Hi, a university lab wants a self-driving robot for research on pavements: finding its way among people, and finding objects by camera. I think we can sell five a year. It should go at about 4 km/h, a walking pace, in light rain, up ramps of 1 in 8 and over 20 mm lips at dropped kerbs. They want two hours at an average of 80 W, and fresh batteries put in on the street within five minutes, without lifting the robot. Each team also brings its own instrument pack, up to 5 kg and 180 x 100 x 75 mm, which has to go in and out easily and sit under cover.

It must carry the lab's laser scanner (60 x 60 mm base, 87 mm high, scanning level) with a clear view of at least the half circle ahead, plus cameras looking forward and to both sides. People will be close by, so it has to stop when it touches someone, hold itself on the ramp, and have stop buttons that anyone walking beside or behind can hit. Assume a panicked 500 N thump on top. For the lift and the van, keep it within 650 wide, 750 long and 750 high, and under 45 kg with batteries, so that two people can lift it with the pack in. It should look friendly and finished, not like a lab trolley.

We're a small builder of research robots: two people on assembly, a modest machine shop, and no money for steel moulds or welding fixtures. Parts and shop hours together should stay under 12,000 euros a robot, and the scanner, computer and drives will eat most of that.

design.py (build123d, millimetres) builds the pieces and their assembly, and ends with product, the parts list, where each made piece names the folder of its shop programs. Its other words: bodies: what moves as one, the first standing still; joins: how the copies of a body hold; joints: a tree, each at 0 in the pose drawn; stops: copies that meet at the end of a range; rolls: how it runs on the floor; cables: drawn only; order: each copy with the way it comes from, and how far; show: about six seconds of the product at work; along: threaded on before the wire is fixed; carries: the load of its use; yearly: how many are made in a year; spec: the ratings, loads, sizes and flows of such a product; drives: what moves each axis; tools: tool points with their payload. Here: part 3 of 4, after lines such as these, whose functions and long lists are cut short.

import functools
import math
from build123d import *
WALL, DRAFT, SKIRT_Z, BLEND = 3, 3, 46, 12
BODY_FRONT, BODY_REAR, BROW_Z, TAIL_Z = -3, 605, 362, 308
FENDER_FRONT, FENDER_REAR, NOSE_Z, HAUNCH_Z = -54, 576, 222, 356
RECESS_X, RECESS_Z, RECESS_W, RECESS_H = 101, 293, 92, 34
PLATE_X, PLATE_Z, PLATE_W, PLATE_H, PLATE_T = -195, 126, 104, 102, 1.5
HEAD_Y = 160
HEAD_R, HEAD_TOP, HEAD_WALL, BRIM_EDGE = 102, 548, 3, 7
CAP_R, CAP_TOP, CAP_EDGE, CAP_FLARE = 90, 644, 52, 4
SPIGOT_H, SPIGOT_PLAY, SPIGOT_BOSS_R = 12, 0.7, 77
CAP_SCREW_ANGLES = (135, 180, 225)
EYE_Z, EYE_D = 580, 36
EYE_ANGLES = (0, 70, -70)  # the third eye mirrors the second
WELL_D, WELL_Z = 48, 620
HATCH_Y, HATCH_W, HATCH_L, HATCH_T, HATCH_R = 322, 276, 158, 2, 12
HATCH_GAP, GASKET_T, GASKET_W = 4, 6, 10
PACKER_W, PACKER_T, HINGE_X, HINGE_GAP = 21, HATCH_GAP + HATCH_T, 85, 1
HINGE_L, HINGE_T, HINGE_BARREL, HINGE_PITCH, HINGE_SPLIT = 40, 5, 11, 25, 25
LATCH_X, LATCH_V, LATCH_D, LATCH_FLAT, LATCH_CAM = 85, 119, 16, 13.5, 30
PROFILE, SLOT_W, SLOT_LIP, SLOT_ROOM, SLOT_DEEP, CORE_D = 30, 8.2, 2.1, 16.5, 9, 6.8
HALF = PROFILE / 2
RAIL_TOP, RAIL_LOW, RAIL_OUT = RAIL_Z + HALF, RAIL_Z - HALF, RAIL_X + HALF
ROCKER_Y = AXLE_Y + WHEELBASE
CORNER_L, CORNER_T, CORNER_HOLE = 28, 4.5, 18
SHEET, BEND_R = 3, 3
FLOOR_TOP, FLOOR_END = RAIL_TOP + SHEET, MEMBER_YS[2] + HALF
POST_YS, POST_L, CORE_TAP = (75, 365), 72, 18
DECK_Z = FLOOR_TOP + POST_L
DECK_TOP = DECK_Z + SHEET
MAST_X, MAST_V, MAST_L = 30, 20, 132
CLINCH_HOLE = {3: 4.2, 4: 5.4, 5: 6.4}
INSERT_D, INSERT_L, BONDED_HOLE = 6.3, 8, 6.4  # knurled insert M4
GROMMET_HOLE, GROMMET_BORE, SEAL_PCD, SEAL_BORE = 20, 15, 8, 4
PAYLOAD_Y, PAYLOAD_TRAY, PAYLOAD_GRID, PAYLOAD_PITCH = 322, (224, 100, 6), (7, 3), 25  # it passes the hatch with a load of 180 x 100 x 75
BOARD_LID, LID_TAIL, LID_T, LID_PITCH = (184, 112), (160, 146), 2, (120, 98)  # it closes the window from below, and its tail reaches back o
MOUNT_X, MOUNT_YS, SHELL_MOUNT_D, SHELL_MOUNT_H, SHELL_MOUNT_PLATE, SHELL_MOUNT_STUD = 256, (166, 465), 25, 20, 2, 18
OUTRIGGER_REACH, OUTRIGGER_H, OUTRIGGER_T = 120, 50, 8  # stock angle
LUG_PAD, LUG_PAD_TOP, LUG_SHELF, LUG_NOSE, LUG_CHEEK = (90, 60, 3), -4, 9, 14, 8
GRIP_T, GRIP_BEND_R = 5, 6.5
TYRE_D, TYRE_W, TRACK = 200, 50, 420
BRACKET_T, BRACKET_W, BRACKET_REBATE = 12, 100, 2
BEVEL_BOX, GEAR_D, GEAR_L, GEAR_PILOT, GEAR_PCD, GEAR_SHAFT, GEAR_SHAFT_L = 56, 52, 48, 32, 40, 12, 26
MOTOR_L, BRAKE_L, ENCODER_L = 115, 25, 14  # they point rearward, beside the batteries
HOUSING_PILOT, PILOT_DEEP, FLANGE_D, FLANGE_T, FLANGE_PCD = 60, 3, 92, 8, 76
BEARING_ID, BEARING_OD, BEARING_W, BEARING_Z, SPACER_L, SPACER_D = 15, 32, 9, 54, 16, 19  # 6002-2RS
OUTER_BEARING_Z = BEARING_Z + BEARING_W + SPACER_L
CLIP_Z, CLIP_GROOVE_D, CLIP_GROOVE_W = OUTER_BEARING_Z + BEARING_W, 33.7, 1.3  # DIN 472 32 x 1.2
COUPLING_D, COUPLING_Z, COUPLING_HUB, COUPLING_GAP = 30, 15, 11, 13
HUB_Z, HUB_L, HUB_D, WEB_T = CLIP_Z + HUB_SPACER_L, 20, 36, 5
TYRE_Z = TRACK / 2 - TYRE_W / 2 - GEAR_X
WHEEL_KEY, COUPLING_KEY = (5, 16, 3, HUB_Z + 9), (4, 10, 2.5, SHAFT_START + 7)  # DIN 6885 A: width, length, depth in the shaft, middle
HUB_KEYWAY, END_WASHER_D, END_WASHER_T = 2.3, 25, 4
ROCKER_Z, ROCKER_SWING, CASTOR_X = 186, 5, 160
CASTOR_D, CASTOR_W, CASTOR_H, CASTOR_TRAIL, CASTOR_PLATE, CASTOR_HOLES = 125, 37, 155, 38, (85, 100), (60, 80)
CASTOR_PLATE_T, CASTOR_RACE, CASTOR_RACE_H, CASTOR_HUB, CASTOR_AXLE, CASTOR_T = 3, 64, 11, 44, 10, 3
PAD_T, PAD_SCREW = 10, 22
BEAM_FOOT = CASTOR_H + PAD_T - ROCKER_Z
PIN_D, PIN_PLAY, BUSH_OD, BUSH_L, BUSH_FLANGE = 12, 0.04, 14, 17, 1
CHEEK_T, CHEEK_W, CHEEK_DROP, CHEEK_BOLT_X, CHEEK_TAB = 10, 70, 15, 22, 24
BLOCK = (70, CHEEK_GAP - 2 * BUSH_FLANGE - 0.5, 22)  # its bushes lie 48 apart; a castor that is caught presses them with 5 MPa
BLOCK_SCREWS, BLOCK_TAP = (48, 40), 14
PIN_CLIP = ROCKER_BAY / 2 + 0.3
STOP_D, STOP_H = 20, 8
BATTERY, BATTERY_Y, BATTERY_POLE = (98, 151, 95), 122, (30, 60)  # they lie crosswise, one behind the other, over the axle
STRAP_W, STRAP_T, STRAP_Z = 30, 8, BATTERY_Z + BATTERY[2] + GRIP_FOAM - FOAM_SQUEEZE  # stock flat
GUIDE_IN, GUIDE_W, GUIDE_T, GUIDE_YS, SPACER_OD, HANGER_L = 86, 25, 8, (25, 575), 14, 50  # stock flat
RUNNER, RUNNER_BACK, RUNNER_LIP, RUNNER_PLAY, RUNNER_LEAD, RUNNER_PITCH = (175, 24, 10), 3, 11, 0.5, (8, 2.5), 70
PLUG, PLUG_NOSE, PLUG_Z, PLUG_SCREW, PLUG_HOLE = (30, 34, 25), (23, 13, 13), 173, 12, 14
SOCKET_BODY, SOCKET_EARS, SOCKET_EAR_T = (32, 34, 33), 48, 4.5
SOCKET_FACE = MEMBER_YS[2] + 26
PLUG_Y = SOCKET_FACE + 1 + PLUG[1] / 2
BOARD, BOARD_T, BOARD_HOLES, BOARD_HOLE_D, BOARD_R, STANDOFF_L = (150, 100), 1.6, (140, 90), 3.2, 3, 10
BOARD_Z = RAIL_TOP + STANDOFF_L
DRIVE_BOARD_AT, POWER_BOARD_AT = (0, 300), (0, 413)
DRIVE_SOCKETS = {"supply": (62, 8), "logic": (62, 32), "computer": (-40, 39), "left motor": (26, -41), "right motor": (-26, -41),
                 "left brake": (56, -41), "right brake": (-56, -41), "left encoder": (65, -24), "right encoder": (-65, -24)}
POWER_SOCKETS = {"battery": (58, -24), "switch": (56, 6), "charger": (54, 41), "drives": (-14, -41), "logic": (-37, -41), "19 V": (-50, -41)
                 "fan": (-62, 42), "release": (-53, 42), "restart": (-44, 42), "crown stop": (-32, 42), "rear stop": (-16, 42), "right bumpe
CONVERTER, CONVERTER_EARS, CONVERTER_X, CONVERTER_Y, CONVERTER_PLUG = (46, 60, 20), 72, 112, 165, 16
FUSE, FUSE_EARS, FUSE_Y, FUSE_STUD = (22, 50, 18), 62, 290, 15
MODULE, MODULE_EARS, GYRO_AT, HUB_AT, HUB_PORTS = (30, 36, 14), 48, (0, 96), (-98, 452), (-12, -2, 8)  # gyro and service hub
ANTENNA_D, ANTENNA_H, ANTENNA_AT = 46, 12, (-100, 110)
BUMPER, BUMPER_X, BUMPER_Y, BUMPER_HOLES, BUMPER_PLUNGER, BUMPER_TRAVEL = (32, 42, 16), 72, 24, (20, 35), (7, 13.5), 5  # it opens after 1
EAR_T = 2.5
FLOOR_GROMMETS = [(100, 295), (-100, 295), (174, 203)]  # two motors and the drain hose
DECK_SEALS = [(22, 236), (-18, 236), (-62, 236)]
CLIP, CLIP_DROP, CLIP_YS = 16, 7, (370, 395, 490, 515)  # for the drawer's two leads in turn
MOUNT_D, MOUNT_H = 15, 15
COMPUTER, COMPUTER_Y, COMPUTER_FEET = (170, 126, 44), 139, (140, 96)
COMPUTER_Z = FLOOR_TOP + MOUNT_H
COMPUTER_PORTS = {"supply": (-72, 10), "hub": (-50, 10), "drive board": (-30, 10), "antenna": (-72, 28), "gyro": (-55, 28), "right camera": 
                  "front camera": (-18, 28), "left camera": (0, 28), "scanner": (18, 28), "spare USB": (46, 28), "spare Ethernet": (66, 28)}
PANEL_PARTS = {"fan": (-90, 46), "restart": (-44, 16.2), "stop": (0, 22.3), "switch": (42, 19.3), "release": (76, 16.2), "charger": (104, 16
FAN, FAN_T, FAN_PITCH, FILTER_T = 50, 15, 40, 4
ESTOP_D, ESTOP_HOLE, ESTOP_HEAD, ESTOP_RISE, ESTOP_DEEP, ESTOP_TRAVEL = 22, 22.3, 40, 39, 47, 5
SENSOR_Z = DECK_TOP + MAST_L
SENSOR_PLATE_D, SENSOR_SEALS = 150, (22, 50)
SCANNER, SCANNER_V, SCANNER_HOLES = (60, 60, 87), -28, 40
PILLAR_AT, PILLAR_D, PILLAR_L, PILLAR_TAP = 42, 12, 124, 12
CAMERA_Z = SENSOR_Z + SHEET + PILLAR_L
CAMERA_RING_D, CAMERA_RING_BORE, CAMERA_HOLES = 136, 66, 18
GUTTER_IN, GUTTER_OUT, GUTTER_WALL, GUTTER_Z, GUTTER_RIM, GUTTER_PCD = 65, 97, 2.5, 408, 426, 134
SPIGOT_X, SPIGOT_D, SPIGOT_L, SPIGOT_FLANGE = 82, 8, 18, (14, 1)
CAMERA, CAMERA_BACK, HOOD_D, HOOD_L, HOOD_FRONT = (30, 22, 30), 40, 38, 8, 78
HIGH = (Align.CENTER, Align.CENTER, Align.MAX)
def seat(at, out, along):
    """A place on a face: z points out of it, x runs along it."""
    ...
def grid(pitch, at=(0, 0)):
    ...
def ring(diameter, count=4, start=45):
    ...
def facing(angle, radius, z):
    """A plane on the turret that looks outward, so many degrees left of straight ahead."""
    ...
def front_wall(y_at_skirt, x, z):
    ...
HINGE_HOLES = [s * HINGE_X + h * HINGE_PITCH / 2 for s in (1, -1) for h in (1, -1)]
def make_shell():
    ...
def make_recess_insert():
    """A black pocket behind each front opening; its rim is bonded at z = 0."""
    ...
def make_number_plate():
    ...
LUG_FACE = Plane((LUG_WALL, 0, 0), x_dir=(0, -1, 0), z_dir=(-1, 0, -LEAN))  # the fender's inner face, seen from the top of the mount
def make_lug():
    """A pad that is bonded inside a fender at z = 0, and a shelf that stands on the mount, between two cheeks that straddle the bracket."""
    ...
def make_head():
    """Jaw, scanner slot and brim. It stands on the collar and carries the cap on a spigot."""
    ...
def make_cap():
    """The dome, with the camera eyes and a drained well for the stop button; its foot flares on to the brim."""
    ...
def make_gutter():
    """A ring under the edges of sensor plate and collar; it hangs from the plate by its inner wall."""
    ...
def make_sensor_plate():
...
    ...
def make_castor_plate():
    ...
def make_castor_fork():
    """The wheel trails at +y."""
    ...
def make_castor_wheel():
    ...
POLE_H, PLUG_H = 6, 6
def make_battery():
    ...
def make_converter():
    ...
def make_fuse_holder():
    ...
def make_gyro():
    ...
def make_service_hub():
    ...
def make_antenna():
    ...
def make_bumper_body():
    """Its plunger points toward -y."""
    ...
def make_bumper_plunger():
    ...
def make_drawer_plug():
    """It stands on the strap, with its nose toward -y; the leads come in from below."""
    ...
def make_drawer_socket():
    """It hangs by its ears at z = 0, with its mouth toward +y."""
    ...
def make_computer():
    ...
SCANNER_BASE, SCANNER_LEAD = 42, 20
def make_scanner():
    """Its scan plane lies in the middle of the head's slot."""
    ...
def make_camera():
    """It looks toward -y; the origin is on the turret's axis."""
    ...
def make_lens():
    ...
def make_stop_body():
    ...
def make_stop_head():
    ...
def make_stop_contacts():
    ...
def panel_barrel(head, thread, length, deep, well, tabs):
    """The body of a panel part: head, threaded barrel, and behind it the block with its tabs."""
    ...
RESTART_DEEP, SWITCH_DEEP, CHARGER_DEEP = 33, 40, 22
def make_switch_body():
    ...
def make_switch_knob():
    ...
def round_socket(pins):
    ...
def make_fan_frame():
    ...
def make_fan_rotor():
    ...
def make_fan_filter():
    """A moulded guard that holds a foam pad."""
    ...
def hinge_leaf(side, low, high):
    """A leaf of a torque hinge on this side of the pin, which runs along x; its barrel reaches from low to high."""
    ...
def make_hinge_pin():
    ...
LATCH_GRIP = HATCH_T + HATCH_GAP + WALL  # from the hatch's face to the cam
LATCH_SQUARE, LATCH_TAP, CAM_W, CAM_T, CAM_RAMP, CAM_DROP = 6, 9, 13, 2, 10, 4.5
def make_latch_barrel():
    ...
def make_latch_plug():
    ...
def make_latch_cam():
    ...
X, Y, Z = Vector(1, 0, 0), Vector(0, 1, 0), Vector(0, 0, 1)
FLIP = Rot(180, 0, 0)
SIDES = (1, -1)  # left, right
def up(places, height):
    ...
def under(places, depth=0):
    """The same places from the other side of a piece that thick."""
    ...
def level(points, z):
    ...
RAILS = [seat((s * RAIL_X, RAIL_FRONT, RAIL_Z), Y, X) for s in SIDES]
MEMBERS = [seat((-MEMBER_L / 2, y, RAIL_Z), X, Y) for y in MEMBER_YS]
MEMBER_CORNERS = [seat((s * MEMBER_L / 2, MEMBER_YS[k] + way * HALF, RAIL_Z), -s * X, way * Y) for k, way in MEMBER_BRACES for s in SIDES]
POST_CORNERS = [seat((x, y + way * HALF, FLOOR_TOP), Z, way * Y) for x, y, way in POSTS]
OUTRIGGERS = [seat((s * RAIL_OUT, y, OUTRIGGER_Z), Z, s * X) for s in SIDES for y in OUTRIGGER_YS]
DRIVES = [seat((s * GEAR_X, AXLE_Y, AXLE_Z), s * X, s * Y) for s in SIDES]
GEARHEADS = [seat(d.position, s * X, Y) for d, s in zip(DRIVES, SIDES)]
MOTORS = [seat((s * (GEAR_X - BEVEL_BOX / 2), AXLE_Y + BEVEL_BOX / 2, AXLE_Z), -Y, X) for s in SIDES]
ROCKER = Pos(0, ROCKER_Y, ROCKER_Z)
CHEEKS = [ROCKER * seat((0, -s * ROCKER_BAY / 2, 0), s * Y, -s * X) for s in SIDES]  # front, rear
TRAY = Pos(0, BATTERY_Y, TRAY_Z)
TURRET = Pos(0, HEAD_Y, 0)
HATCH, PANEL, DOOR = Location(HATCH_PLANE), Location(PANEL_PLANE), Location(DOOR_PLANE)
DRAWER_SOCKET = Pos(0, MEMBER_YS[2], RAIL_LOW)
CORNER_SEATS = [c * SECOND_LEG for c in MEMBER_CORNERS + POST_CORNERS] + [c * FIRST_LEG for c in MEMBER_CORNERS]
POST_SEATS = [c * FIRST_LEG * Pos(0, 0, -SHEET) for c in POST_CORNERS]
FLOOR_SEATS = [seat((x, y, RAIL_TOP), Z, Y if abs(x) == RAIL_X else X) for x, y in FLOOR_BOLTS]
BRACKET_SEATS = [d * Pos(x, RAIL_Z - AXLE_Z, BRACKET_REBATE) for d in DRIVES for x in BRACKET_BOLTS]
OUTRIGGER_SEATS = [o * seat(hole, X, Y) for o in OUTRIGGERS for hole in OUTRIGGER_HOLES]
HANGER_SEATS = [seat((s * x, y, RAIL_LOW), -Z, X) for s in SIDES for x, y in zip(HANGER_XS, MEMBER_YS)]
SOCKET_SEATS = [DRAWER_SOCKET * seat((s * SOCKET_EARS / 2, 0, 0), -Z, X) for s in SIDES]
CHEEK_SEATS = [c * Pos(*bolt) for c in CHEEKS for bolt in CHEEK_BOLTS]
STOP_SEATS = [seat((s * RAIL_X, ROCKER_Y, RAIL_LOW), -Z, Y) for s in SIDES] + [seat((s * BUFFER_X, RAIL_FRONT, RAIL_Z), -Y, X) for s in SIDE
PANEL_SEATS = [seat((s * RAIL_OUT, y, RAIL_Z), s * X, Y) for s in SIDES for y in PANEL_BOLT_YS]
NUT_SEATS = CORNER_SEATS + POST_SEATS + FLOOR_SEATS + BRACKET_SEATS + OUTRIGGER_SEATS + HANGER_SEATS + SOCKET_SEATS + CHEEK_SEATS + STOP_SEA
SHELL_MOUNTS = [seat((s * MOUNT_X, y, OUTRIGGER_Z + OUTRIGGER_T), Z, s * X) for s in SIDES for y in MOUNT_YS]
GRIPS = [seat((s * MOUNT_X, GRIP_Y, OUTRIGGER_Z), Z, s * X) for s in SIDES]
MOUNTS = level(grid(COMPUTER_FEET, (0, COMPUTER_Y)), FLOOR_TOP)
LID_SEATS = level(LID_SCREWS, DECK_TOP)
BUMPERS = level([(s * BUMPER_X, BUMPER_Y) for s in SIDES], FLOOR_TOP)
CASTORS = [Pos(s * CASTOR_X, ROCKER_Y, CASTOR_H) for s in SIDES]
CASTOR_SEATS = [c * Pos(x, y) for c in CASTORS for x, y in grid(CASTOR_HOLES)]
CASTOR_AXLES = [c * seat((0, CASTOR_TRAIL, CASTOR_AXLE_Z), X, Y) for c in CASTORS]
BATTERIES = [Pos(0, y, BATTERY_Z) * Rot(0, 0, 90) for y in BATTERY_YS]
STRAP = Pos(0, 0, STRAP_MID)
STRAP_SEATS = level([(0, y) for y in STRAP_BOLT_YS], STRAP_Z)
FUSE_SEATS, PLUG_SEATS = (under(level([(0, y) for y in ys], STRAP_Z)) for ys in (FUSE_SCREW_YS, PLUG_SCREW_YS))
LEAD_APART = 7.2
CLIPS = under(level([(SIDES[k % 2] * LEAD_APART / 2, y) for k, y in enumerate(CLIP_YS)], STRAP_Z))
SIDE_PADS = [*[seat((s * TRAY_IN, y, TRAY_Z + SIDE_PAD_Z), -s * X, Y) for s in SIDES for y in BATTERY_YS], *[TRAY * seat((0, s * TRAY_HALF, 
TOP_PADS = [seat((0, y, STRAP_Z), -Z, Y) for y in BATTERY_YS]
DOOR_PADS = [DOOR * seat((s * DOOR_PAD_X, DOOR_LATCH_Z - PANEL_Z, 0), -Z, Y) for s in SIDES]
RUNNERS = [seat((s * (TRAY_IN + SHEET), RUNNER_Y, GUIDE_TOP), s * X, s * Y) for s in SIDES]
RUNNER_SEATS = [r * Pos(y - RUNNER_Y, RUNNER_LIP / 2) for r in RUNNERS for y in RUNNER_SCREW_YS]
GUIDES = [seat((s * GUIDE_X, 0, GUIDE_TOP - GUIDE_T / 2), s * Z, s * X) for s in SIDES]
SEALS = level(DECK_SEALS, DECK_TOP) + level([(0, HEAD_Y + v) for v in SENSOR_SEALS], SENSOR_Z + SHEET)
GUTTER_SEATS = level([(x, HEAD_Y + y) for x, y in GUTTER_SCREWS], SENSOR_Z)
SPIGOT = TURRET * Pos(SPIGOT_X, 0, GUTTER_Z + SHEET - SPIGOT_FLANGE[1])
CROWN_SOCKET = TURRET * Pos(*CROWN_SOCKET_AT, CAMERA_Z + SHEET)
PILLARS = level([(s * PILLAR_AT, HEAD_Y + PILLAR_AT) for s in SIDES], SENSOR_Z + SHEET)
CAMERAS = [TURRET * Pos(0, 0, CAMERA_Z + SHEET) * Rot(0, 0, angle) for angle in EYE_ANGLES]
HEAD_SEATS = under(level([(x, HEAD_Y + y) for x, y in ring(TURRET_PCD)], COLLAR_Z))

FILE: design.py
CAP_SEATS = [TURRET * Location(facing(angle, CAP_R, HEAD_TOP + SPIGOT_H / 2)) for angle in CAP_SCREW_ANGLES]
ON_PANEL = {name: PANEL * Pos(-x, 0, SHEET) for name, (x, _) in PANEL_PARTS.items()}
STOP_BUTTONS = [TURRET * Pos(0, 0, WELL_Z), ON_PANEL["stop"]]
FAN_SEATS = [ON_PANEL["fan"] * Pos(x, y, FILTER_T) for x, y in grid((FAN_PITCH, FAN_PITCH))]
HINGES = [HATCH * Pos(s * HINGE_X, 0, PACKER_T) for s in SIDES]
FIXED_LEAF_SEATS, MOVING_LEAF_SEATS = ([HATCH * Pos(x, s * HINGE_PITCH / 2, PACKER_T + HINGE_T) for x in HINGE_HOLES] for s in (-1, 1))
LATCHES = [HATCH * Pos(s * LATCH_X, LATCH_V, PACKER_T) for s in SIDES] + [DOOR * Pos(0, 0, HATCH_T) * place for place in DOOR_LATCH_PLACES]
RECESSES = [Location(front_wall(BODY_FRONT, s * RECESS_X, RECESS_Z)) * Pos(0, 0, -WALL) for s in SIDES]


def at(places, part):
    return [place * part for place in places]


if __name__ == "__main__":
    assembly = Compound(children=[
        *at(RAILS, make_rail()),  # Rail
        *at(MEMBERS, make_cross_member()),  # Cross member
        *at(level([p[:2] for p in POSTS], FLOOR_TOP), make_post()),  # Post
        *at(level(MASTS, DECK_TOP), make_mast()),  # Mast
        *at(up(NUT_SEATS, -SLOT_LIP), make_slot_nut()),  # Slot nut
        *at(MEMBER_CORNERS + POST_CORNERS, make_corner_bracket()),  # Corner bracket
        *at(up(CORNER_SEATS, CORNER_T), button_screw(6, 12)),  # Corner screw
        *at(up(POST_SEATS, SHEET + CORNER_T), button_screw(6, 16)),  # Post screw
        Pos(0, 0, RAIL_TOP) * make_floor_plate(),  # Floor plate-1
        *at(up(FLOOR_SEATS, SHEET), button_screw(6, 10)),  # Floor screw
        Pos(0, 0, DECK_Z) * make_upper_deck(),  # Upper deck-1
        Pos(0, 0, DECK_Z - LID_T) * make_board_lid(),  # Board lid-1
        *at(up(LID_SEATS, -0.2), sunk_screw(4, 10)),  # Lid screw
        *at(level([p[:2] for p in POSTS], DECK_TOP) + under(level(MASTS, DECK_Z)) + level(MASTS, SENSOR_Z + SHEET), button_screw(8, 16)),  # Core screw
        *at(OUTRIGGERS, make_outrigger()),  # Shell bracket
        *at(up(OUTRIGGER_SEATS, OUTRIGGER_T), button_screw(6, 16)),  # Shell bracket screw
        *at(GRIPS, make_lifting_grip()),  # Lifting grip
        *at(up(GRIPS, OUTRIGGER_T), button_screw(6, 25)),  # Grip screw
        *at(level(FLOOR_GROMMETS, FLOOR_TOP), grommet(GROMMET_BORE, [(0, 0)])),  # Grommet
        *at(SEALS, grommet(SEAL_BORE, SEAL_WAYS)),  # Cable seal
        Pos(0, PAYLOAD_Y, DECK_TOP) * make_payload_tray(),  # Payload tray-1
        *at(level(THUMB_NUTS, DECK_TOP + PAYLOAD_TRAY[2]), make_thumb_screw()),  # Thumb screw
        *at(under(level(THUMB_NUTS, DECK_Z)), clinch_nut(5, 8.7)),  # Deck nut

        *at(DRIVES, make_motor_bracket()),  # Motor bracket
        *at(up(BRACKET_SEATS, BRACKET_T - BRACKET_REBATE), cap_screw(6, 16)),  # Motor bracket screw
        *at(GEARHEADS, make_gearhead()),  # Gearhead
        *at(MOTORS, motor_stage(GEAR_D, -GEAR_L, MOTOR_L, "motor")),  # Motor
        *at(MOTORS, motor_stage(GEAR_D - 4, MOTOR_END, BRAKE_L, "brake")),  # Brake
        *at(MOTORS, motor_stage(GEAR_D - 10, BRAKE_END, ENCODER_L, "encoder")),  # Encoder
        *at(DRIVES, make_gear_shaft()),  # Gearhead shaft
        *at([d * Pos(x, y, BRACKET_T - PILOT_DEEP) for d in DRIVES for x, y in ring(GEAR_PCD)], cap_screw(5, 16)),  # Gearhead screw
        *at(up(DRIVES, COUPLING_Z) + under(DRIVES, -COUPLING_Z - 2 * COUPLING_HUB - COUPLING_GAP), make_coupling_hub()),  # Coupling hub
        *at(up(DRIVES, COUPLING_Z + COUPLING_HUB + 1), make_coupling_spider()),  # Coupling spider
        *at(DRIVES, make_bearing_housing()),  # Bearing housing
        *at([d * Pos(x, y, BRACKET_T + FLANGE_T) for d in DRIVES for x, y in ring(FLANGE_PCD)], cap_screw(6, 18)),  # Housing screw
        *at(up(DRIVES, BEARING_Z) + up(DRIVES, OUTER_BEARING_Z), bush(BEARING_OD, 20.5, BEARING_W)),  # Bearing outer ring
        *at(up(DRIVES, BEARING_Z) + up(DRIVES, OUTER_BEARING_Z), bush(20.4, BEARING_ID, BEARING_W)),  # Bearing inner ring
        *at(up(DRIVES, BEARING_Z + BEARING_W), make_bearing_spacer()),  # Bearing spacer
        *at(up(DRIVES, CLIP_Z + 0.05), make_housing_circlip()),  # Housing circlip
        *at(DRIVES, make_wheel_shaft()),  # Wheel shaft
        *at([d * key_seat(COUPLING_KEY, GEAR_SHAFT) for d in DRIVES], make_key(COUPLING_KEY)),  # Coupling key
        *at([d * key_seat(WHEEL_KEY, BEARING_ID) for d in DRIVES], make_key(WHEEL_KEY)),  # Wheel key
        *at(up(DRIVES, CLIP_Z), make_hub_spacer()),  # Hub spacer
        *at(DRIVES, make_wheel_hub()),  # Wheel hub
        *at(up(DRIVES, TYRE_Z + TYRE_W / 2), make_tyre()),  # Tyre
        *at(up(DRIVES, HUB_Z + HUB_L), make_wheel_washer()),  # Wheel washer
        *at(up(DRIVES, HUB_Z + HUB_L + END_WASHER_T), cap_screw(6, 16)),  # Wheel screw

        *at(CHEEKS, make_rocker_cheek()),  # Rocker cheek
        *at(up(CHEEK_SEATS, CHEEK_T), cap_screw(6, 16)),  # Cheek screw
        ROCKER * make_rocker_beam(),  # Rocker beam-1
        ROCKER * make_pivot_block(),  # Pivot block-1
        *at(under([ROCKER * Pos(x, y, BEAM_FOOT) for x, y in grid(BLOCK_SCREWS)]), button_screw(6, 20)),  # Block screw
        *at([ROCKER * seat((0, s * BLOCK[1] / 2, 0), s * Y, X) for s in SIDES], make_flanged_bush()),  # Rocker bush
        ROCKER * Rot(90, 0, 0) * make_rocker_pin(),  # Rocker pin-1
        *at([ROCKER * seat((0, s * (PIN_CLIP + 0.05), 0), s * Y, -s * X) for s in SIDES], make_pin_circlip()),  # Pin circlip
        *at(under(level([(0, y) for y in CHEEK_YS], ROCKER_Z), (PIN_D - PIN_PLAY) / 2 + 8), set_screw(5, 8)),  # Pin set screw
        *at(under(STOP_SEATS), stud_plate(STOP_D, 0, 2, 6, STOP_STUD)),  # Bump stop stud
        *at(under(STOP_SEATS), make_stop_rubber()),  # Bump stop
        *at(CASTORS, make_castor_pad()),  # Castor pad
        *at(under(level([(x, ROCKER_Y) for x in PAD_SCREW_XS], CASTOR_H + 0.18)), sunk_screw(6, 20)),  # Pad screw
        *at(CASTORS, make_castor_plate()),  # Castor plate
        *at(CASTORS, make_castor_fork()),  # Castor fork
        *at(CASTOR_AXLES, make_castor_wheel()),  # Castor wheel
        *at(up(CASTOR_SEATS, PAD_T), button_screw(8, 25)),  # Castor screw
        *at(under(CASTOR_SEATS, CASTOR_PLATE_T), lock_nut(8)),  # Castor nut

        *at(GUIDES, make_drawer_guide()),  # Drawer guide
        *at(HANGER_SEATS, bush(SPACER_OD, 6.4, HANGER_L)),  # Guide spacer
        *at(up(HANGER_SEATS, HANGER_L + GUIDE_T), cap_screw(6, 65)),  # Guide screw
        DRAWER_SOCKET * make_drawer_socket(),  # Drawer socket-1
        *at(up(SOCKET_SEATS, SOCKET_EAR_T), button_screw(6, 12)),  # Socket screw
        TRAY * make_battery_tray(),  # Battery tray-1
        *at(RUNNERS, make_drawer_runner()),  # Drawer runner
        *at(up(RUNNER_SEATS, RUNNER[2]), button_screw(4, 16)),  # Runner screw
        TRAY * Pos(0, 0, SHEET) * make_tray_pad(),  # Tray pad-1
        *at(SIDE_PADS + TOP_PADS + DOOR_PADS, make_grip_pad()),  # Grip pad
        *at(BATTERIES, make_battery()),  # Battery
        STRAP * make_battery_strap(),  # Battery strap-1
        *at(under(STRAP_SEATS, SHEET), clinch_nut(5, 8.7)),  # Strap nut
        *at(up(STRAP_SEATS, STRAP_T - 0.2), sunk_screw(5, 16)),  # Strap screw
        Pos(0, FUSE_Y, STRAP_Z) * FLIP * make_fuse_holder(),  # Main fuse-1
        Pos(0, PLUG_Y, STRAP_Z + STRAP_T) * make_drawer_plug(),  # Drawer plug-1
        *at(PLUG_SEATS, button_screw(4, 16)),  # Plug screw
        *at(CLIPS, make_cable_clip()),  # Cable clip
        DOOR * make_battery_door(),  # Battery door-1
        *at(up([STRAP * place for place in DOOR_SEATS], HATCH_T), button_screw(4, 12)),  # Door screw

        *at(level(STANDOFFS, RAIL_TOP), bush(CLINCH_HOLE[3], 3, STANDOFF_L)),  # Standoff
        Pos(*DRIVE_BOARD_AT, BOARD_Z) * make_drive_board(),  # Drive board-1
        Pos(*POWER_BOARD_AT, BOARD_Z) * make_power_board(),  # Power board-1
        *at(level(STANDOFFS, BOARD_Z + BOARD_T), cap_screw(3, 8)),  # Board screw
        *at(under(level(EARS + BUMPER_SCREWS, RAIL_TOP) + level(GYRO_EARS, DECK_Z)) + under(MOVING_LEAF_SEATS, HINGE_T + HATCH_T) + under(RUNNER_SEATS, SHEET) + under(LID_SEATS, SHEET + LID_T), clinch_nut(4, 7.9)),  # Clinch nut
        Pos(*CONVERTERS[0], FLOOR_TOP) * make_converter(),  # Computer converter-1
        Pos(*CONVERTERS[1], FLOOR_TOP) * make_converter(),  # Sensor converter-1
        Pos(*HUB_AT, FLOOR_TOP) * make_service_hub(),  # Service hub-1
        Pos(*GYRO_AT, DECK_TOP) * make_gyro(),  # Gyro-1
        Pos(*ANTENNA_AT, DECK_TOP) * make_antenna(),  # Antenna-1
        *at(up(level(EARS, FLOOR_TOP) + level(GYRO_EARS, DECK_TOP) + FUSE_SEATS, EAR_T), cap_screw(4, 8)),  # Module screw
        *at(BUMPERS, make_bumper_body()),  # Bump switch body
        *at(BUMPERS, make_bumper_plunger()),  # Bump switch plunger
        *at(level(BUMPER_SCREWS, FLOOR_TOP + BUMPER[2]), cap_screw(4, 25)),  # Bump switch screw
        *at(MOUNTS, make_mount_foot()),  # Mount foot
        *at(MOUNTS, make_mount_rubber()),  # Mount rubber
        *at(MOUNTS, stud_plate(MOUNT_D, MOUNT_H, MOUNT_PLATE, 4, MOUNT_STUD)),  # Mount stud
        *at(under(MOUNTS, SHEET), button_screw(4, 8)),  # Mount screw
        Pos(0, COMPUTER_Y, COMPUTER_Z) * make_computer(),  # Computer-1

        PANEL * make_rear_panel(),  # Rear panel-1
        PANEL * Pos(0, 0, SHEET) * make_panel_gasket(),  # Panel gasket-1
        *at(up(PANEL_SEATS, SHEET), button_screw(6, 10)),  # Panel screw
        *at(STOP_BUTTONS, make_stop_body()),  # Stop button body
        *at(STOP_BUTTONS, make_stop_head()),  # Stop button head
        *at(under(STOP_BUTTONS, SHEET), bush(29, ESTOP_D, 6)),  # Stop button nut
        *at(STOP_BUTTONS, make_stop_contacts()),  # Stop button contacts
        ON_PANEL["switch"] * make_switch_body(),  # Main switch body-1
        ON_PANEL["switch"] * make_switch_knob(),  # Main switch knob-1
        *at(under([ON_PANEL["switch"]], SHEET), hex_nut(22, 19, 3)),  # Main switch nut
        ON_PANEL["restart"] * panel_barrel(18, 16, 15, RESTART_DEEP, (12.2, 5.1), 2),  # Restart body-1
        ON_PANEL["restart"] * Pos(0, 0, -0.5) * Solid.make_cylinder(6, 2.8),  # Restart button-1
        *at(under([ON_PANEL["restart"]], SHEET), hex_nut(18, 16, 3)),  # Restart nut
        ON_PANEL["release"] * panel_barrel(18, 16, 15, RESTART_DEEP, (12.2, 5.1), 2),  # Release body-1
        ON_PANEL["release"] * Pos(0, 0, -0.5) * Solid.make_cylinder(6, 2.8),  # Release button-1
        *at(under([ON_PANEL["release"]], SHEET), hex_nut(18, 16, 3)),  # Release nut
        ON_PANEL["charger"] * round_socket(2),  # Charge socket-1
        *at(under([ON_PANEL["charger"]], SHEET), hex_nut(18, 16, 3)),  # Charge socket nut
        ON_PANEL["fan"] * Pos(0, 0, -SHEET - FAN_T) * make_fan_frame(),  # Fan frame-1
        ON_PANEL["fan"] * Pos(0, 0, -SHEET - FAN_T) * make_fan_rotor(),  # Fan rotor-1
        ON_PANEL["fan"] * make_fan_filter(),  # Fan filter-1
        *at(FAN_SEATS, button_screw(4, 30)),  # Fan screw
        *at(under(FAN_SEATS, FILTER_T + SHEET + FAN_T) + under(FIXED_LEAF_SEATS, HINGE_T + PACKER_T + WALL + 0.8), lock_nut(4)),  # Lock nut

        Location() * make_shell(),  # Shell-1
        *at(under(SHELL_MOUNTS) + up(SHELL_MOUNTS, SHELL_MOUNT_H), stud_plate(SHELL_MOUNT_D, 0, SHELL_MOUNT_PLATE, 6, SHELL_MOUNT_STUD)),  # Shell mount plate
        *at(SHELL_MOUNTS, make_shell_mount_rubber()),  # Shell mount rubber
        *at([place * Location(LUG_FACE) for place in up(SHELL_MOUNTS, SHELL_MOUNT_H)], make_lug()),  # Shell lug
        *at(up(SHELL_MOUNTS, SHELL_MOUNT_H + LUG_SHELF), bush(12, 6.4, 1.6)),  # Lug washer
        *at(under(SHELL_MOUNTS, OUTRIGGER_T) + up(SHELL_MOUNTS, SHELL_MOUNT_H + LUG_SHELF + 1.6) + under(GRIPS, GRIP_T), lock_nut(6)),  # Mount nut
        *at(RECESSES, make_recess_insert()),  # Recess insert
        Location(front_wall(FENDER_FRONT, PLATE_X, PLATE_Z)) * make_number_plate(),  # Number plate-1
        HATCH * make_hinge_packer(),  # Hinge packer-1
        HATCH * Pos(0, 0, HATCH_GAP) * make_hatch(),  # Hatch-1
        HATCH * Pos(0, 0, HATCH_GAP - GASKET_T) * make_hatch_gasket(),  # Hatch gasket-1
        *at(HINGES, hinge_leaf(-1, -HINGE_L / 2, HINGE_SPLIT - HINGE_L / 2)),  # Hinge fixed leaf
        *at(HINGES, hinge_leaf(1, HINGE_SPLIT - HINGE_L / 2 + 0.2, HINGE_L / 2)),  # Hinge moving leaf
        *at(HINGES, make_hinge_pin()),  # Hinge pin
        *at(FIXED_LEAF_SEATS, sunk_screw(4, 25)),  # Hinge screw
        *at(under(FIXED_LEAF_SEATS, HINGE_T + PACKER_T + WALL), bush(9, 4.3, 0.8)),  # Hinge washer
        *at(MOVING_LEAF_SEATS, sunk_screw(4, 10)),  # Hatch screw
        *at(LATCHES, make_latch_barrel()),  # Latch barrel
        *at(LATCHES, make_latch_plug()),  # Latch plug
        *at(LATCHES, make_latch_cam()),  # Latch cam
        *at(under(LATCHES, LATCH_GRIP + CAM_T), button_screw(4, 8)),  # Latch screw
        *at(under(LATCHES, HATCH_T), hex_nut(19, LATCH_D, 2.5)),  # Latch nut

        TURRET * make_head(),  # Head-1

        TURRET * make_cap(),  # Cap-1
        *at(HEAD_SEATS + up(CAP_SEATS, -HEAD_WALL - SPIGOT_PLAY - 0.2) + GUTTER_SEATS, bush(INSERT_D, 4, INSERT_L, HIGH)),  # Insert
        *at(up(HEAD_SEATS, WALL) + CAP_SEATS + up(GUTTER_SEATS, SHEET), button_screw(4, 10)),  # Turret screw
        TURRET * Pos(0, 0, GUTTER_Z) * make_gutter(),  # Gutter-1
        SPIGOT * make_drain_spigot(),  # Drain spigot-1
        TURRET * Pos(0, 0, SENSOR_Z) * make_sensor_plate(),  # Sensor plate-1
        TURRET * Pos(0, SCANNER_V, SENSOR_Z + SHEET) * make_scanner(),  # Laser scanner-1
        *at(PILLARS, make_pillar()),  # Pillar
        *at(under(PILLARS, SHEET) + up(PILLARS, PILLAR_L + SHEET), button_screw(5, 12)),  # Pillar screw
        TURRET * Pos(0, 0, CAMERA_Z) * make_camera_ring(),  # Camera ring-1
        CROWN_SOCKET * round_socket(4),  # Crown socket-1
        *at(under([CROWN_SOCKET], SHEET), hex_nut(18, 16, 3)),  # Crown socket nut
        *at(CAMERAS, make_camera()),  # Camera
        *at([c * Location(facing(0, HOOD_FRONT - 3, CAMERA[2] / 2)) for c in CAMERAS], make_lens()),  # Camera lens
        *at(under(level(grid((SCANNER_HOLES, SCANNER_HOLES), (0, HEAD_Y + SCANNER_V)), SENSOR_Z) + [TURRET * Pos(0, 0, CAMERA_Z) * c for c in CAMERA_SCREWS]), cap_screw(3, 8)),  # Sensor screw
    ])


# ================================================================ cables
def lead(d, finish, *corners, on="frame"):
    """A cable that runs straight from corner to corner, bent at four diameters."""
    points = [Vector(c) for c in corners]
    ways = [(b - a).normalized() for a, b in zip(points, points[1:])]
    through = [(points[0], ways[0])]
    for corner, a, b in zip(points[1:], ways, ways[1:]):
        tangent = 4 * d * math.tan(math.radians(a.get_angle(b)) / 2)
        through += [(corner - a * tangent, a), (corner + b * tangent, b)]
    through.append((points[-1], ways[-1]))
    return [{"d": d, "finish": finish + " rubber", "through": [[on, list(p), list(w)] for p, w in through]}]


def pair(d, apart, *corners):
    """A red and a black wire side by side."""
    return [c for s, colour in zip(SIDES, ("red", "black")) for c in lead(d, colour, *[Vector(p) + X * (s * apart / 2) for p in corners])]


def at_z(point, z):
    return Vector(*tuple(point)[:2], z)


def over(start, z, end, *via):
    """Corners that rise from start to the height z, cross, and come down on end."""
    return [start, at_z(start, z), *[at_z(p, z) for p in via], at_z(end, z), end]


def to_panel(start, z, name, deep):
    end = (ON_PANEL[name] * Pos(0, 0, -deep)).position
    return [start, at_z(start, z), at_z(Vector(start) + Y * 25, z), end - Y * 16, end]


def to_port(name, *before):
    """Corners that come to a port of the computer from behind; those before it are set to its height."""
    x, z = COMPUTER_PORTS[name]
    end = Vector(x, COMPUTER_Y + COMPUTER[1] / 2 - 1, COMPUTER_Z + z)
    return [*[at_z(p, end.Z) for p in before], end + Y * 14, end]


def motor_lead(s, name, offset, z):
    """From a socket on the gearmotor up through the floor to the drive board."""
    start = (MOTORS[s < 0] * Pos(0, LEAD_H, LEAD_ZS[name])).position
    hole = Vector(FLOOR_GROMMETS[s < 0]) + Vector(s * offset[0], offset[1])
    return [start, start + Z * 28, *over(at_z(hole, RAIL_LOW), z, DRIVE[f"{'left' if s > 0 else 'right'} {name}"])]


def deck_way(seal, way):
    return Vector(DECK_SEALS[seal]) + Vector(SEAL_WAYS[way])


def down_mast(seal, way, z):
    """From the height z down through a seal in the sensor plate and through the gutter's middle, to above the deck's seal."""
    upper = Vector(0, HEAD_Y + SENSOR_SEALS[seal]) + Vector(SEAL_WAYS[way])
    return [at_z(upper, z), at_z(upper, 385), at_z(deck_way(seal, way), 330)]


def camera_lead(angle, name, way, z):
    """From a camera's back down through the ring and behind the scanner to the computer."""
    start, bend = (Vector(0, HEAD_Y) + facing(angle, r, EYE_Z).origin for r in (CAMERA_BACK, CAMERA_BACK - 15))
    return lead(3.5, "black", start, bend, at_z(bend, z), *down_mast(1, way, z), *to_port(name, deck_way(1, way)))


def scanner_lead(way):
    start = Vector(SEAL_WAYS[way][0], HEAD_Y + SCANNER_V + SCANNER[1] / 2, SENSOR_Z + SHEET + SCANNER_LEAD)
    return [start, *down_mast(0, way, start.Z)]


def along_strap(s):
    """Through the clips under the strap and up into the drawer's plug."""
    x, z = s * LEAD_APART / 2, STRAP_Z - CLIP_DROP
    return [(x, CLIP_YS[0] - 18, z), (x, PLUG_Y, z), (x, PLUG_Y, STRAP_Z + STRAP_T + 4)]


def from_socket(s):
    """From the side of the drawer's socket up behind the floor plate to the power board."""
    start, end = Vector(SOCKET_BODY[0] / 2, SOCKET_FACE - 9 + s * LEAD_APART / 2, PLUG_Z), POWER["battery"] + X * (s * LEAD_APART / 2)
    return [start, *over(Vector(end.X, start.Y + 7, PLUG_Z), 286, end)]


PAD_Z = BOARD_Z + BOARD_T + 1
DRIVE = {name: Vector(*DRIVE_BOARD_AT, PAD_Z) + Vector(p) for name, p in DRIVE_SOCKETS.items()}
POWER = {name: Vector(*POWER_BOARD_AT, PAD_Z) + Vector(p) for name, p in POWER_SOCKETS.items()}
POLES = [(b * Pos(s * BATTERY_POLE[0], BATTERY_POLE[1], BATTERY[2] + POLE_H - 2)).position for b in BATTERIES for s in (-1, 1)]  # -, +, -, +
SPADE = Y * 3.15
FUSE_IN, FUSE_OUT = (Vector(0, FUSE_Y + s * FUSE_STUD, STRAP_Z - FUSE[2] - PLUG_H) for s in (-1, 1))
IN_19, OUT_19, IN_12, OUT_12 = (Vector(x, y + s * CONVERTER_PLUG, FLOOR_TOP + CONVERTER[2] + PLUG_H) for x, y in CONVERTERS for s in SIDES)
CROWN = Vector(5, HEAD_Y + 19, WELL_Z - ESTOP_DEEP + 5)
CROWN_IN, CROWN_OUT = (CROWN_SOCKET.position + Z * z for z in (2, -CHARGER_DEEP))
GYRO_TOP, HUB_TOP = Vector(*GYRO_AT, DECK_TOP + MODULE[2] + PLUG_H), Vector(HUB_AT[0], HUB_AT[1] + HUB_PORTS[0], FLOOR_TOP + MODULE[2] + PLUG_H)
ANTENNA_LEAD = Vector(ANTENNA_AT[0], ANTENNA_AT[1] + ANTENNA_D / 2, DECK_TOP + 4)
FAN_LEAD = (ON_PANEL["fan"] * Pos(0, FAN / 2 - 2, -SHEET - FAN_T)).position
HOSE = SPIGOT.position - Z * SPIGOT_L

# Rails and what hangs on them:
#   battery  24 V, 12 Ah, two lead batteries in series -> main fuse 30 A -> the drawer's plug -> power board -> main switch 50 A; 4 mm2 wires, XT60 plugs
#   charger  28.8 V, 3 A from the rear socket, through F5 (5 A), ahead of the main switch
#   drives   24 V, 16 A peak, through F1 (20 A) and relays K1 and K2 in series -> drive board: a full bridge of four MOSFETs and two freewheel diodes for each
#            motor (8 A peak, 1.5 mm2, XT30). K1 closes first and charges the board's 2000 uF through 22 ohms (1.2 A, 44 ms); K2 bridges these 0.4 s later
#   logic    24 V, 0.9 A, F2 (2 A) -> the drive board's 5 V converter (controller, both encoders), the fan (0.06 A), the stop loop and the brake release
#   run      Restart, or K3 once it holds itself -> crown stop -> rear stop -> both bump switches -> coils of K2 and K3, both brake coils (0.3 A, a transistor
#            each) and an input of the controller; on through the buttons' second contacts -> coil of K1. The motors can't feed this rail: a button or a bump
#            drops drives and brakes, and they stay off until Restart is pressed. The controller reads the drives' rail, and so finds a welded contact
#   release  while its button is held, it opens both brakes with the drives off, so that the robot can be pushed
#   19 V     F3 (5 A) -> converter, 4.7 A -> computer; its USB ports feed three cameras, the gyro and the service hub and talk to the drive board; the scanner is
#            on Ethernet. Routes and orders come by Wi-Fi, a hand controller by Bluetooth; a laptop or the payload plugs into the hub
#   12 V     F4 (3 A) -> converter, 3 A -> scanner (1 A)
# The power board with the branch fuses lies below the hatch, under the board lid. The only lead to the shell is the crown's, which unplugs on the camera ring when the cap is
# lifted. Leads with three cores or more are drawn as one
CABLES = [
    *lead(4, "red", POLES[1] + SPADE, POLES[2] - SPADE, on="drawer"),
    *lead(4, "red", POLES[3] + SPADE, POLES[3] + Y * 40, at_z(FUSE_IN - X * 40, 100), at_z(FUSE_IN, 100), FUSE_IN, on="drawer"),
    *lead(4, "red", FUSE_OUT, at_z(FUSE_OUT, 103), (LEAD_APART / 2, 340, 103), *along_strap(1), on="drawer"),
    *lead(4, "black", POLES[0] + SPADE, POLES[0] + Y * 16, *[at_z((-46, y), POLES[0].Z) for y in (85, 250)], (-24, 330, STRAP_Z - CLIP_DROP), *along_strap(-1), on="drawer"),
    *lead(4, "red", *from_socket(1)),
    *lead(4, "black", *from_socket(-1)),
    *pair(4, LEAD_APART, POWER["switch"], at_z(POWER["switch"], 276), *to_panel(POWER["switch"] + Y * 40, 276, "switch", SWITCH_DEEP)[2:]),
    *pair(2.5, 4, *to_panel(POWER["charger"], 264, "charger", CHARGER_DEEP)),
    *pair(1.6, 3, *to_panel(POWER["restart"], 256, "restart", RESTART_DEEP)),
    *pair(1.6, 3, *to_panel(POWER["release"], 250, "release", RESTART_DEEP)[:3], *to_panel(POWER["release"] + Vector(120, 20), 250, "release", RESTART_DEEP)[2:]),
    *lead(4, "yellow", *to_panel(POWER["rear stop"], 262, "stop", ESTOP_DEEP)),
    *lead(4, "yellow", CROWN, CROWN + Y * 18, CROWN + Vector(35, 18), CROWN + Vector(35, 51, 5), at_z(CROWN_IN, 598), CROWN_IN),  # slack to lift the cap
    *lead(4, "yellow", CROWN_OUT, at_z(CROWN_OUT, 522), *down_mast(0, 0, 490), *over(at_z(deck_way(0, 0), DECK_Z), 280, POWER["crown stop"])[1:]),
    *[c for s, hand in zip(SIDES, ("left", "right")) for c in lead(3, "yellow", *over((s * BUMPER_X, BUMPER_Y + 12, FLOOR_TOP + BUMPER[2]), 293, POWER[f"{hand} bumper"], (s * 92, 66), (s * 80, 420)))],
    *pair(4, LEAD_APART, *over(POWER["drives"], 266, DRIVE["supply"], (-4, 340), (30, 320))),
    *lead(3, "grey", *over(POWER["logic"], 274, DRIVE["logic"])),
    *pair(2.5, 4, *over(POWER["19 V"], 270, IN_19, (-CONVERTER_X, 320))),
    *pair(2.5, 4, *over(POWER["12 V"], 285, IN_12, (CONVERTER_X, 250))),
    *lead(4, "black", OUT_19, at_z(OUT_19, 282), (-108, 240, 282), *to_port("supply", (COMPUTER_PORTS["supply"][0], 240))),
    *lead(3.5, "grey", *scanner_lead(2), *over(at_z(deck_way(0, 2), DECK_Z), 278, OUT_12, (96, 222), (102, 180))[1:]),
    *pair(1.6, 2, POWER["fan"], at_z(POWER["fan"], FAN_LEAD.Z), FAN_LEAD - Y * 30, FAN_LEAD),
    *[c for s in SIDES for c in pair(3, 4, *motor_lead(s, "motor", (0, -3.8), 262))],
    *[c for s in SIDES for c in lead(3, "grey", *motor_lead(s, "brake", (3.5, 2.5), 268))],
    *[c for s in SIDES for c in lead(4, "black", *motor_lead(s, "encoder", (-3, 2.5), 276))],
    *lead(3.5, "black", DRIVE["computer"], at_z(DRIVE["computer"], 272), (-34, 250, 272), *to_port("drive board", (COMPUTER_PORTS["drive board"][0], 226))),
    *lead(3.5, "black", HUB_TOP, at_z(HUB_TOP, 286), (-84, 250, 286), *to_port("hub", (COMPUTER_PORTS["hub"][0], 244))),
    *lead(3.5, "black", *over(GYRO_TOP, 345, deck_way(2, 2), (-58, 140))[:-1], *to_port("gyro", deck_way(2, 2))),
    *lead(3, "black", ANTENNA_LEAD, ANTENNA_LEAD + Y * 16, (-92, 190, 335), at_z(deck_way(2, 1), 335), *to_port("antenna", deck_way(2, 1))),
    *lead(4, "blue", *scanner_lead(1), *to_port("scanner", deck_way(0, 1))),
    *camera_lead(EYE_ANGLES[0], "front camera", 0, 546),
    *camera_lead(EYE_ANGLES[1], "left camera", 2, 536),
    *camera_lead(EYE_ANGLES[2], "right camera", 1, 536),
    *lead(10, "grey", HOSE, at_z(HOSE, 355), *[at_z(FLOOR_GROMMETS[2], z) for z in (320, 160)]),  # the gutter's drain hose, which ends in the open beside the frame
]


# ================================================================ product
def named(piece, *numbers):
    return [f"{piece}-{n}" for n in numbers]


def run(piece, first, last):
    return named(piece, *range(first, last + 1))


def each(number, *pieces):
    return [f"{piece}-{number}" for piece in pieces]


def nuts_in(along, place):
    """The slot nuts in the profile that runs along this axis through this place."""
    def inside(nut):
        offset = nut.position - Vector(place)
        return abs(nut.x_axis.direction.dot(along)) > 0.9 and (offset - along * offset.dot(along)).length < HALF + 0.1

    return [f"Slot nut-{k + 1}" for k, nut in enumerate(NUT_SEATS) if inside(nut)]


def put(copies, way=None, travel=60):
    step = {"put": [copies] if isinstance(copies, str) else copies}
    return step if way is None else {**step, "from": list(way), "travel": travel}


def group(name, *steps):
    return {"group": name, "steps": list(steps)}


def made(folder, material, finish):
    return {"folder": folder, "material": material, "finish": finish}


def unit(name, material, finish, grams, threads=(), **more):
    return {"bought": name, "material": material, "finish": finish, "grams": grams, **({"threads": list(threads)} if threads else {}), **more}


def thread(d, start, end, male=False, pitch=None):
    return {"male": male, "d": d, "pitch": pitch or PITCH[d], "from": list(start), "to": list(end)}


def tapped(d, points, start, end):
    return [thread(d, (x, y, start), (x, y, end)) for x, y in points]


def panel_thread(d, pitch, length, male):
    return [thread(d, (0, 0, 0), (0, 0, -length if male else length), male, pitch)]


RED, BRIGHT, BLACK = "#c8280c paint", "anodised aluminium", "black anodised aluminium"
SHEET_ALLOY, BAR_ALLOY, PROFILE_ALLOY = "aluminium 5052-H32", "aluminium 6061-T6", "aluminium 6063-T6"
GEARMOTOR = "right-angle planetary gear motor 52 mm, 24 V, 60 W, 30:1, 105 rpm, with spring brake 0.3 N m and 500-line encoder"
COUPLING = "jaw coupling 30 x 35, clamp hubs, bores 12 with keyway, 12.5 N m"
CASTOR = "swivel castor with rubber wheel 125 x 37, 155 high, trail 38, holes 80 x 60, 100 kg"
MOUNT = "anti-vibration rubber mount 15 x 15, M4 stud and M4 tapped hole"
SHELL_MOUNT = "anti-vibration rubber mount 25 x 20, two studs M6 x 18, 310 N"
BUMP_STOP = "rubber bump stop 20 x 8, stud M6 x 8"
BUMP_SWITCH = "plunger limit switch, IP67, 1 NC, 24 V 3 A, travel 5"
STOP_BUTTON = "emergency stop switch for a 22 mm hole, mushroom 40, latching, 2 NC, 24 V 3 A, IP67 with its panel gasket"
SWITCH = "rotary battery switch 19 mm, on-off, 24 V 50 A, IP65"
RESTART = "momentary push button for a 16 mm hole, flat head, 1 NO, 24 V 3 A, IP65"
RELEASE = "momentary push button for a 16 mm hole, yellow flat head, 1 NO, 24 V 3 A, IP65"
SOCKET = "charge socket 16 mm, keyed, 2 pins, 30 V 7 A, IP65"
STOP_SOCKET = "round socket 16 mm, keyed, 4 pins, 30 V 5 A, IP65"
AXIAL_FAN = "axial fan 50 x 50 x 15, 24 V 1.4 W, 21 m3/h"
HINGE = "torque hinge 40 x 40, 0.5 N m, for M4"
LATCH = "quarter-turn cam latch 16 mm, sealed, coin slot, grip 9, cam 30"
USB_CAMERA = "USB camera 30 mm, 5 V 1.5 W, IP67, with wide-angle lens and hood"

PIECES = {
    "Shell": made("shell", "ABS", RED),
    "Head": made("head", "resin", RED),
    "Cap": made("cap", "resin", RED),
    "Recess insert": made("recess_insert", "ASA", "black plastic"),
    "Number plate": made("number_plate", "ABS", "#169a48 plastic"),
    "Shell lug": made("shell_lug", "ASA", "black plastic"),
    "Hatch": made("hatch", SHEET_ALLOY, BRIGHT),
    "Hatch gasket": made("hatch_gasket", "foam", "black foam"),
    "Panel gasket": made("panel_gasket", "foam", "black foam"),
    "Gutter": made("gutter", "ASA", "black plastic"),
    "Hinge packer": made("hinge_packer", "acetal (POM)", "black plastic"),
    "Rail": made("rail", PROFILE_ALLOY, BRIGHT),
    "Cross member": made("cross_member", PROFILE_ALLOY, BRIGHT),
    "Post": {**made("post", PROFILE_ALLOY, BRIGHT), "threads": tapped(8, [(0, 0)], POST_L, POST_L - CORE_TAP)},
    "Mast": {**made("mast", PROFILE_ALLOY, BRIGHT), "threads": tapped(8, [(0, 0)], MAST_L, MAST_L - CORE_TAP) + tapped(8, [(0, 0)], 0, CORE_TAP)},
    "Floor plate": made("floor_plate", SHEET_ALLOY, BRIGHT),
    "Upper deck": made("upper_deck", SHEET_ALLOY, BRIGHT),
    "Board lid": made("board_lid", SHEET_ALLOY, BRIGHT),
    "Rear panel": made("rear_panel", SHEET_ALLOY, BRIGHT),
    "Shell bracket": made("shell_bracket", PROFILE_ALLOY, BRIGHT),
    "Battery tray": made("battery_tray", SHEET_ALLOY, BLACK),
    "Battery strap": made("battery_strap", BAR_ALLOY, BRIGHT),
    "Battery door": made("battery_door", SHEET_ALLOY, BRIGHT),
    "Drawer guide": made("drawer_guide", BAR_ALLOY, BRIGHT),
    "Drawer runner": made("drawer_runner", "PA12", "grey plastic"),
    "Lifting grip": made("lifting_grip", SHEET_ALLOY, BLACK),
    "Payload tray": made("payload_tray", BAR_ALLOY, BRIGHT),
    "Tray pad": made("tray_pad", "foam", "black foam"),
    "Grip pad": made("grip_pad", "foam", "black foam"),
    "Sensor plate": made("sensor_plate", SHEET_ALLOY, BLACK),
    "Camera ring": made("camera_ring", SHEET_ALLOY, BLACK),
    "Pillar": made("pillar", BAR_ALLOY, BLACK),
    "Motor bracket": made("motor_bracket", BAR_ALLOY, BRIGHT),
    "Bearing housing": made("bearing_housing", BAR_ALLOY, BRIGHT),
    "Wheel shaft": made("wheel_shaft", "steel C45", "zinc steel"),
    "Bearing spacer": made("bearing_spacer", "stainless steel 303", "stainless steel"),
    "Hub spacer": made("hub_spacer", "stainless steel 303", "stainless steel"),
    "Wheel hub": made("wheel_hub", BAR_ALLOY, BRIGHT),
    "Wheel washer": made("wheel_washer", "stainless steel 303", "stainless steel"),
    "Rocker beam": made("rocker_beam", BAR_ALLOY, BRIGHT),
    "Pivot block": made("pivot_block", BAR_ALLOY, BRIGHT),
    "Rocker cheek": made("rocker_cheek", BAR_ALLOY, BRIGHT),
    "Rocker pin": made("rocker_pin", "stainless steel 303", "stainless steel"),
    "Castor pad": made("castor_pad", BAR_ALLOY, BRIGHT),
    "Drive board": made("drive_board", "FR4", "green"),
    "Power board": made("power_board", "FR4", "green"),

    "Gearhead": unit(GEARMOTOR, "steel", "steel", 1000, tapped(5, ring(GEAR_PCD), 0, -10)),
    "Motor": unit(GEARMOTOR, "steel", "black paint", 1100),
    "Brake": unit(GEARMOTOR, "steel", "zinc steel", 200),
    "Encoder": unit(GEARMOTOR, "PC", "black plastic", 30),
    "Gearhead shaft": unit(GEARMOTOR, "steel C45", "steel", 35),
    "Coupling hub": unit(COUPLING, "aluminium", "aluminium", 22),
    "Coupling spider": unit(COUPLING, "TPU", "red plastic", 3),
    "Bearing outer ring": {"bought": "BEARING 6002"},
    "Bearing inner ring": {"bought": "BEARING 6002"},
    "Housing circlip": unit("bore circlip DIN 472 32 x 1.2, groove 33.7 x 1.3", "spring steel", "blackened spring steel", 2.3, flexible=True),
    "Pin circlip": unit("shaft circlip DIN 471 12 x 1, groove 11.5 x 1.1", "spring steel", "blackened spring steel", 0.5, flexible=True),
    "Coupling key": unit("parallel key DIN6885 A 4 x 4 x 10, steel C45", "steel C45", "bright steel", 1.1),
    "Wheel key": unit("parallel key DIN6885 A 5 x 5 x 16, steel C45", "steel C45", "bright steel", 2.9),
    "Tyre": unit("solid rubber tyre 200 x 50, bore 160", "rubber", "black rubber", 620),
    "Rocker bush": unit("flanged plain bush 12 x 14 x 17, flange 20, plastic", "filled pa6 with solid lubricant", "dark grey plastic", 1.2),
    "Bump stop": unit(BUMP_STOP, "rubber", "black rubber", 2.3),
    "Bump stop stud": unit(BUMP_STOP, "zinc steel", "zinc steel", 6, [thread(6, (0, 0, 0), (0, 0, STOP_STUD), True)]),
    "Castor plate": unit(CASTOR, "zinc steel", "zinc steel", 304),
    "Castor fork": unit(CASTOR, "zinc steel", "zinc steel", 430),
    "Castor wheel": unit(CASTOR, "rubber", "dark grey rubber", 376),
    "Slot nut": unit("slide-in slot nut with spring ball for profile 30, slot 8, M6, steel", "mild steel", "zinc steel", 6, tapped(6, [(0, 0)], 1.6, -4.2)),
    "Corner bracket": unit("corner bracket 28 x 28 for profile 30, die-cast", "aluminium A380", "aluminium", 21),
    "Grommet": unit("rubber grommet for a 20 mm hole, 20 x 15, 3 mm panel", "rubber", "black rubber", 2.2),
    "Cable seal": unit("split cable entry grommet for a 20 mm hole, three cables of 3 to 4 mm, IP65, 3 mm panel", "EPDM rubber", "black rubber", 3.2),
    "Drain spigot": unit("flanged drain spigot for 8 mm hose", "PA6", "black plastic", 0.6),
    "Insert": unit("knurled brass insert M4 x 8, 6.3 across, for bonding", "brass", "brass", 1.3, tapped(4, [(0, 0)], 0, -INSERT_L)),
    "Guide spacer": unit("aluminium spacer 14 x 50, bore 6.4", "aluminium", "aluminium", 16),
    "Thumb screw": unit("knurled thumb screw DIN 464 M5 x 12", "stainless steel 303", "stainless steel", 16, [thread(5, (0, 0, 0), (0, 0, -12), True)]),
    "Shell mount plate": unit(SHELL_MOUNT, "zinc steel", "zinc steel", 11.3, [thread(6, (0, 0, 0), (0, 0, SHELL_MOUNT_STUD), True)]),
    "Shell mount rubber": unit(SHELL_MOUNT, "rubber, 55 shore a", "black rubber", 8.8),
    "Cable clip": unit("self-adhesive cable clip 16 x 16, for 4 to 5 mm", "PA6", "black plastic", 1),
    "Mount foot": unit(MOUNT, "zinc steel", "zinc steel", 2.6, tapped(4, [(0, 0)], 0, MOUNT_TAP)),
    "Mount rubber": unit(MOUNT, "rubber, 55 shore a", "black rubber", 2.3),
    "Mount stud": unit(MOUNT, "zinc steel", "zinc steel", 2.9, [thread(4, (0, 0, MOUNT_H), (0, 0, MOUNT_H + MOUNT_STUD), True)]),
    "Battery": unit("sealed lead battery 12 V 12 Ah, 151 x 98 x 95", "ABS", "dark grey plastic", 3800),
    "Main fuse": unit("fuse holder with 30 A 32 V fuse", "PA6", "black plastic", 40),
    "Drawer plug": unit("blind-mate drawer plug, 2 poles, 60 V 50 A, shrouded", "PA6-GF30", "black plastic", 45, tapped(4, [(0, s * PLUG_SCREW) for s in SIDES], 0, 10)),
    "Drawer socket": unit("blind-mate drawer socket, 2 poles, 60 V 50 A, floating by 2 mm", "PA6-GF30", "black plastic", 50),
    "Bump switch body": unit(BUMP_SWITCH, "zinc", "blue paint", 70),
    "Bump switch plunger": unit(BUMP_SWITCH, "stainless steel 303", "stainless steel", 6),
    "Service hub": unit("USB hub with Ethernet adapter, 5 V 1 W", "aluminium", "black paint", 40),
    "Antenna": unit("self-adhesive Wi-Fi and Bluetooth antenna 46 x 12", "ABS", "black plastic", 25),
    "Computer converter": unit("DC-DC converter 24 V to 19 V, 90 W", "aluminium", "aluminium", 120),
    "Sensor converter": unit("DC-DC converter 24 V to 12 V, 36 W", "aluminium", "aluminium", 110),
    "Gyro": unit("gyro and accelerometer sensor, USB, 5 V 0.3 W", "aluminium", "blue paint", 35),
    "Computer": unit("fanless computer 19 V 35 W, with Wi-Fi, Bluetooth, two Ethernet and seven USB ports", "aluminium", "dark grey paint", 1300, tapped(4, grid(COMPUTER_FEET), 0, MOUNT_STUD + 2)),
    "Laser scanner": unit("laser scanner 270 degrees, 30 m, 40 Hz, Ethernet, 12 V 8 W, IP67", "PC", "black plastic", 300, tapped(3, grid((SCANNER_HOLES, SCANNER_HOLES)), 0, 7)),
    "Camera": unit(USB_CAMERA, "aluminium", "black paint", 80, tapped(3, [(s * CAMERA_HOLES / 2, -CAMERA_BACK - CAMERA[1] / 2) for s in SIDES], 0, 7)),
    "Camera lens": unit(USB_CAMERA, "glass", "#262c33 plastic", 2),  # clear glass in front of a black barrel
    "Stop button body": unit(STOP_BUTTON, "PA6", "black plastic", 14, panel_thread(ESTOP_D, 1.5, 13, True)),
    "Stop button head": unit(STOP_BUTTON, "PA6", "#96141c plastic", 14),
    "Stop button nut": unit(STOP_BUTTON, "PA6", "grey plastic", 4, panel_thread(ESTOP_D, 1.5, 6, False)),
    "Stop button contacts": unit(STOP_BUTTON, "PA6", "grey plastic", 28),
    "Main switch body": unit(SWITCH, "PA6-GF30", "black plastic", 30, panel_thread(19, 1, 14, True)),
    "Main switch knob": unit(SWITCH, "PA6-GF30", "black plastic", 6),
    "Main switch nut": unit(SWITCH, "brass", "nickel", 3, panel_thread(19, 1, 3, False)),
    "Restart body": unit(RESTART, "stainless steel 304", "stainless steel", 14, panel_thread(16, 1, 15, True)),
    "Restart button": unit(RESTART, "stainless steel 304", "stainless steel", 2.3),
    "Restart nut": unit(RESTART, "brass", "nickel", 2.4, panel_thread(16, 1, 3, False)),
    "Release body": unit(RELEASE, "stainless steel 304", "stainless steel", 14, panel_thread(16, 1, 15, True)),
    "Release button": unit(RELEASE, "PC", "yellow plastic", 0.4),
    "Release nut": unit(RELEASE, "brass", "nickel", 2.4, panel_thread(16, 1, 3, False)),
    "Crown socket": unit(STOP_SOCKET, "zinc", "nickel", 12, panel_thread(16, 1, 12, True)),
    "Crown socket nut": unit(STOP_SOCKET, "brass", "nickel", 2.4, panel_thread(16, 1, 3, False)),
    "Charge socket": unit(SOCKET, "zinc", "nickel", 12, panel_thread(16, 1, 12, True)),
    "Charge socket nut": unit(SOCKET, "brass", "nickel", 2.4, panel_thread(16, 1, 3, False)),
    "Fan frame": unit(AXIAL_FAN, "PBT-GF30", "black plastic", 19),
    "Fan rotor": unit(AXIAL_FAN, "PBT-GF30", "dark grey plastic", 13),
    "Fan filter": unit("filter guard 50 x 50 with foam pad", "ABS", "black plastic", 6),  # drawn without its foam pad
    "Hinge fixed leaf": unit(HINGE, "zinc", "black paint", 32),
    "Hinge moving leaf": unit(HINGE, "zinc", "black paint", 27),
    "Hinge pin": unit(HINGE, "stainless steel 303", "stainless steel", 6),
    "Latch barrel": unit(LATCH, "zinc", "black paint", 8, panel_thread(LATCH_D, 1, LATCH_GRIP - 0.2, True)),
    "Latch plug": unit(LATCH, "zinc", "nickel", 7, tapped(4, [(0, 0)], 0.2 - LATCH_GRIP - CAM_T, LATCH_TAP - LATCH_GRIP - CAM_T)),
    "Latch cam": unit(LATCH, "zinc steel", "zinc steel", 9),
    "Latch nut": unit(LATCH, "zinc steel", "zinc steel", 2.2, panel_thread(LATCH_D, 1, 2.5, False)),
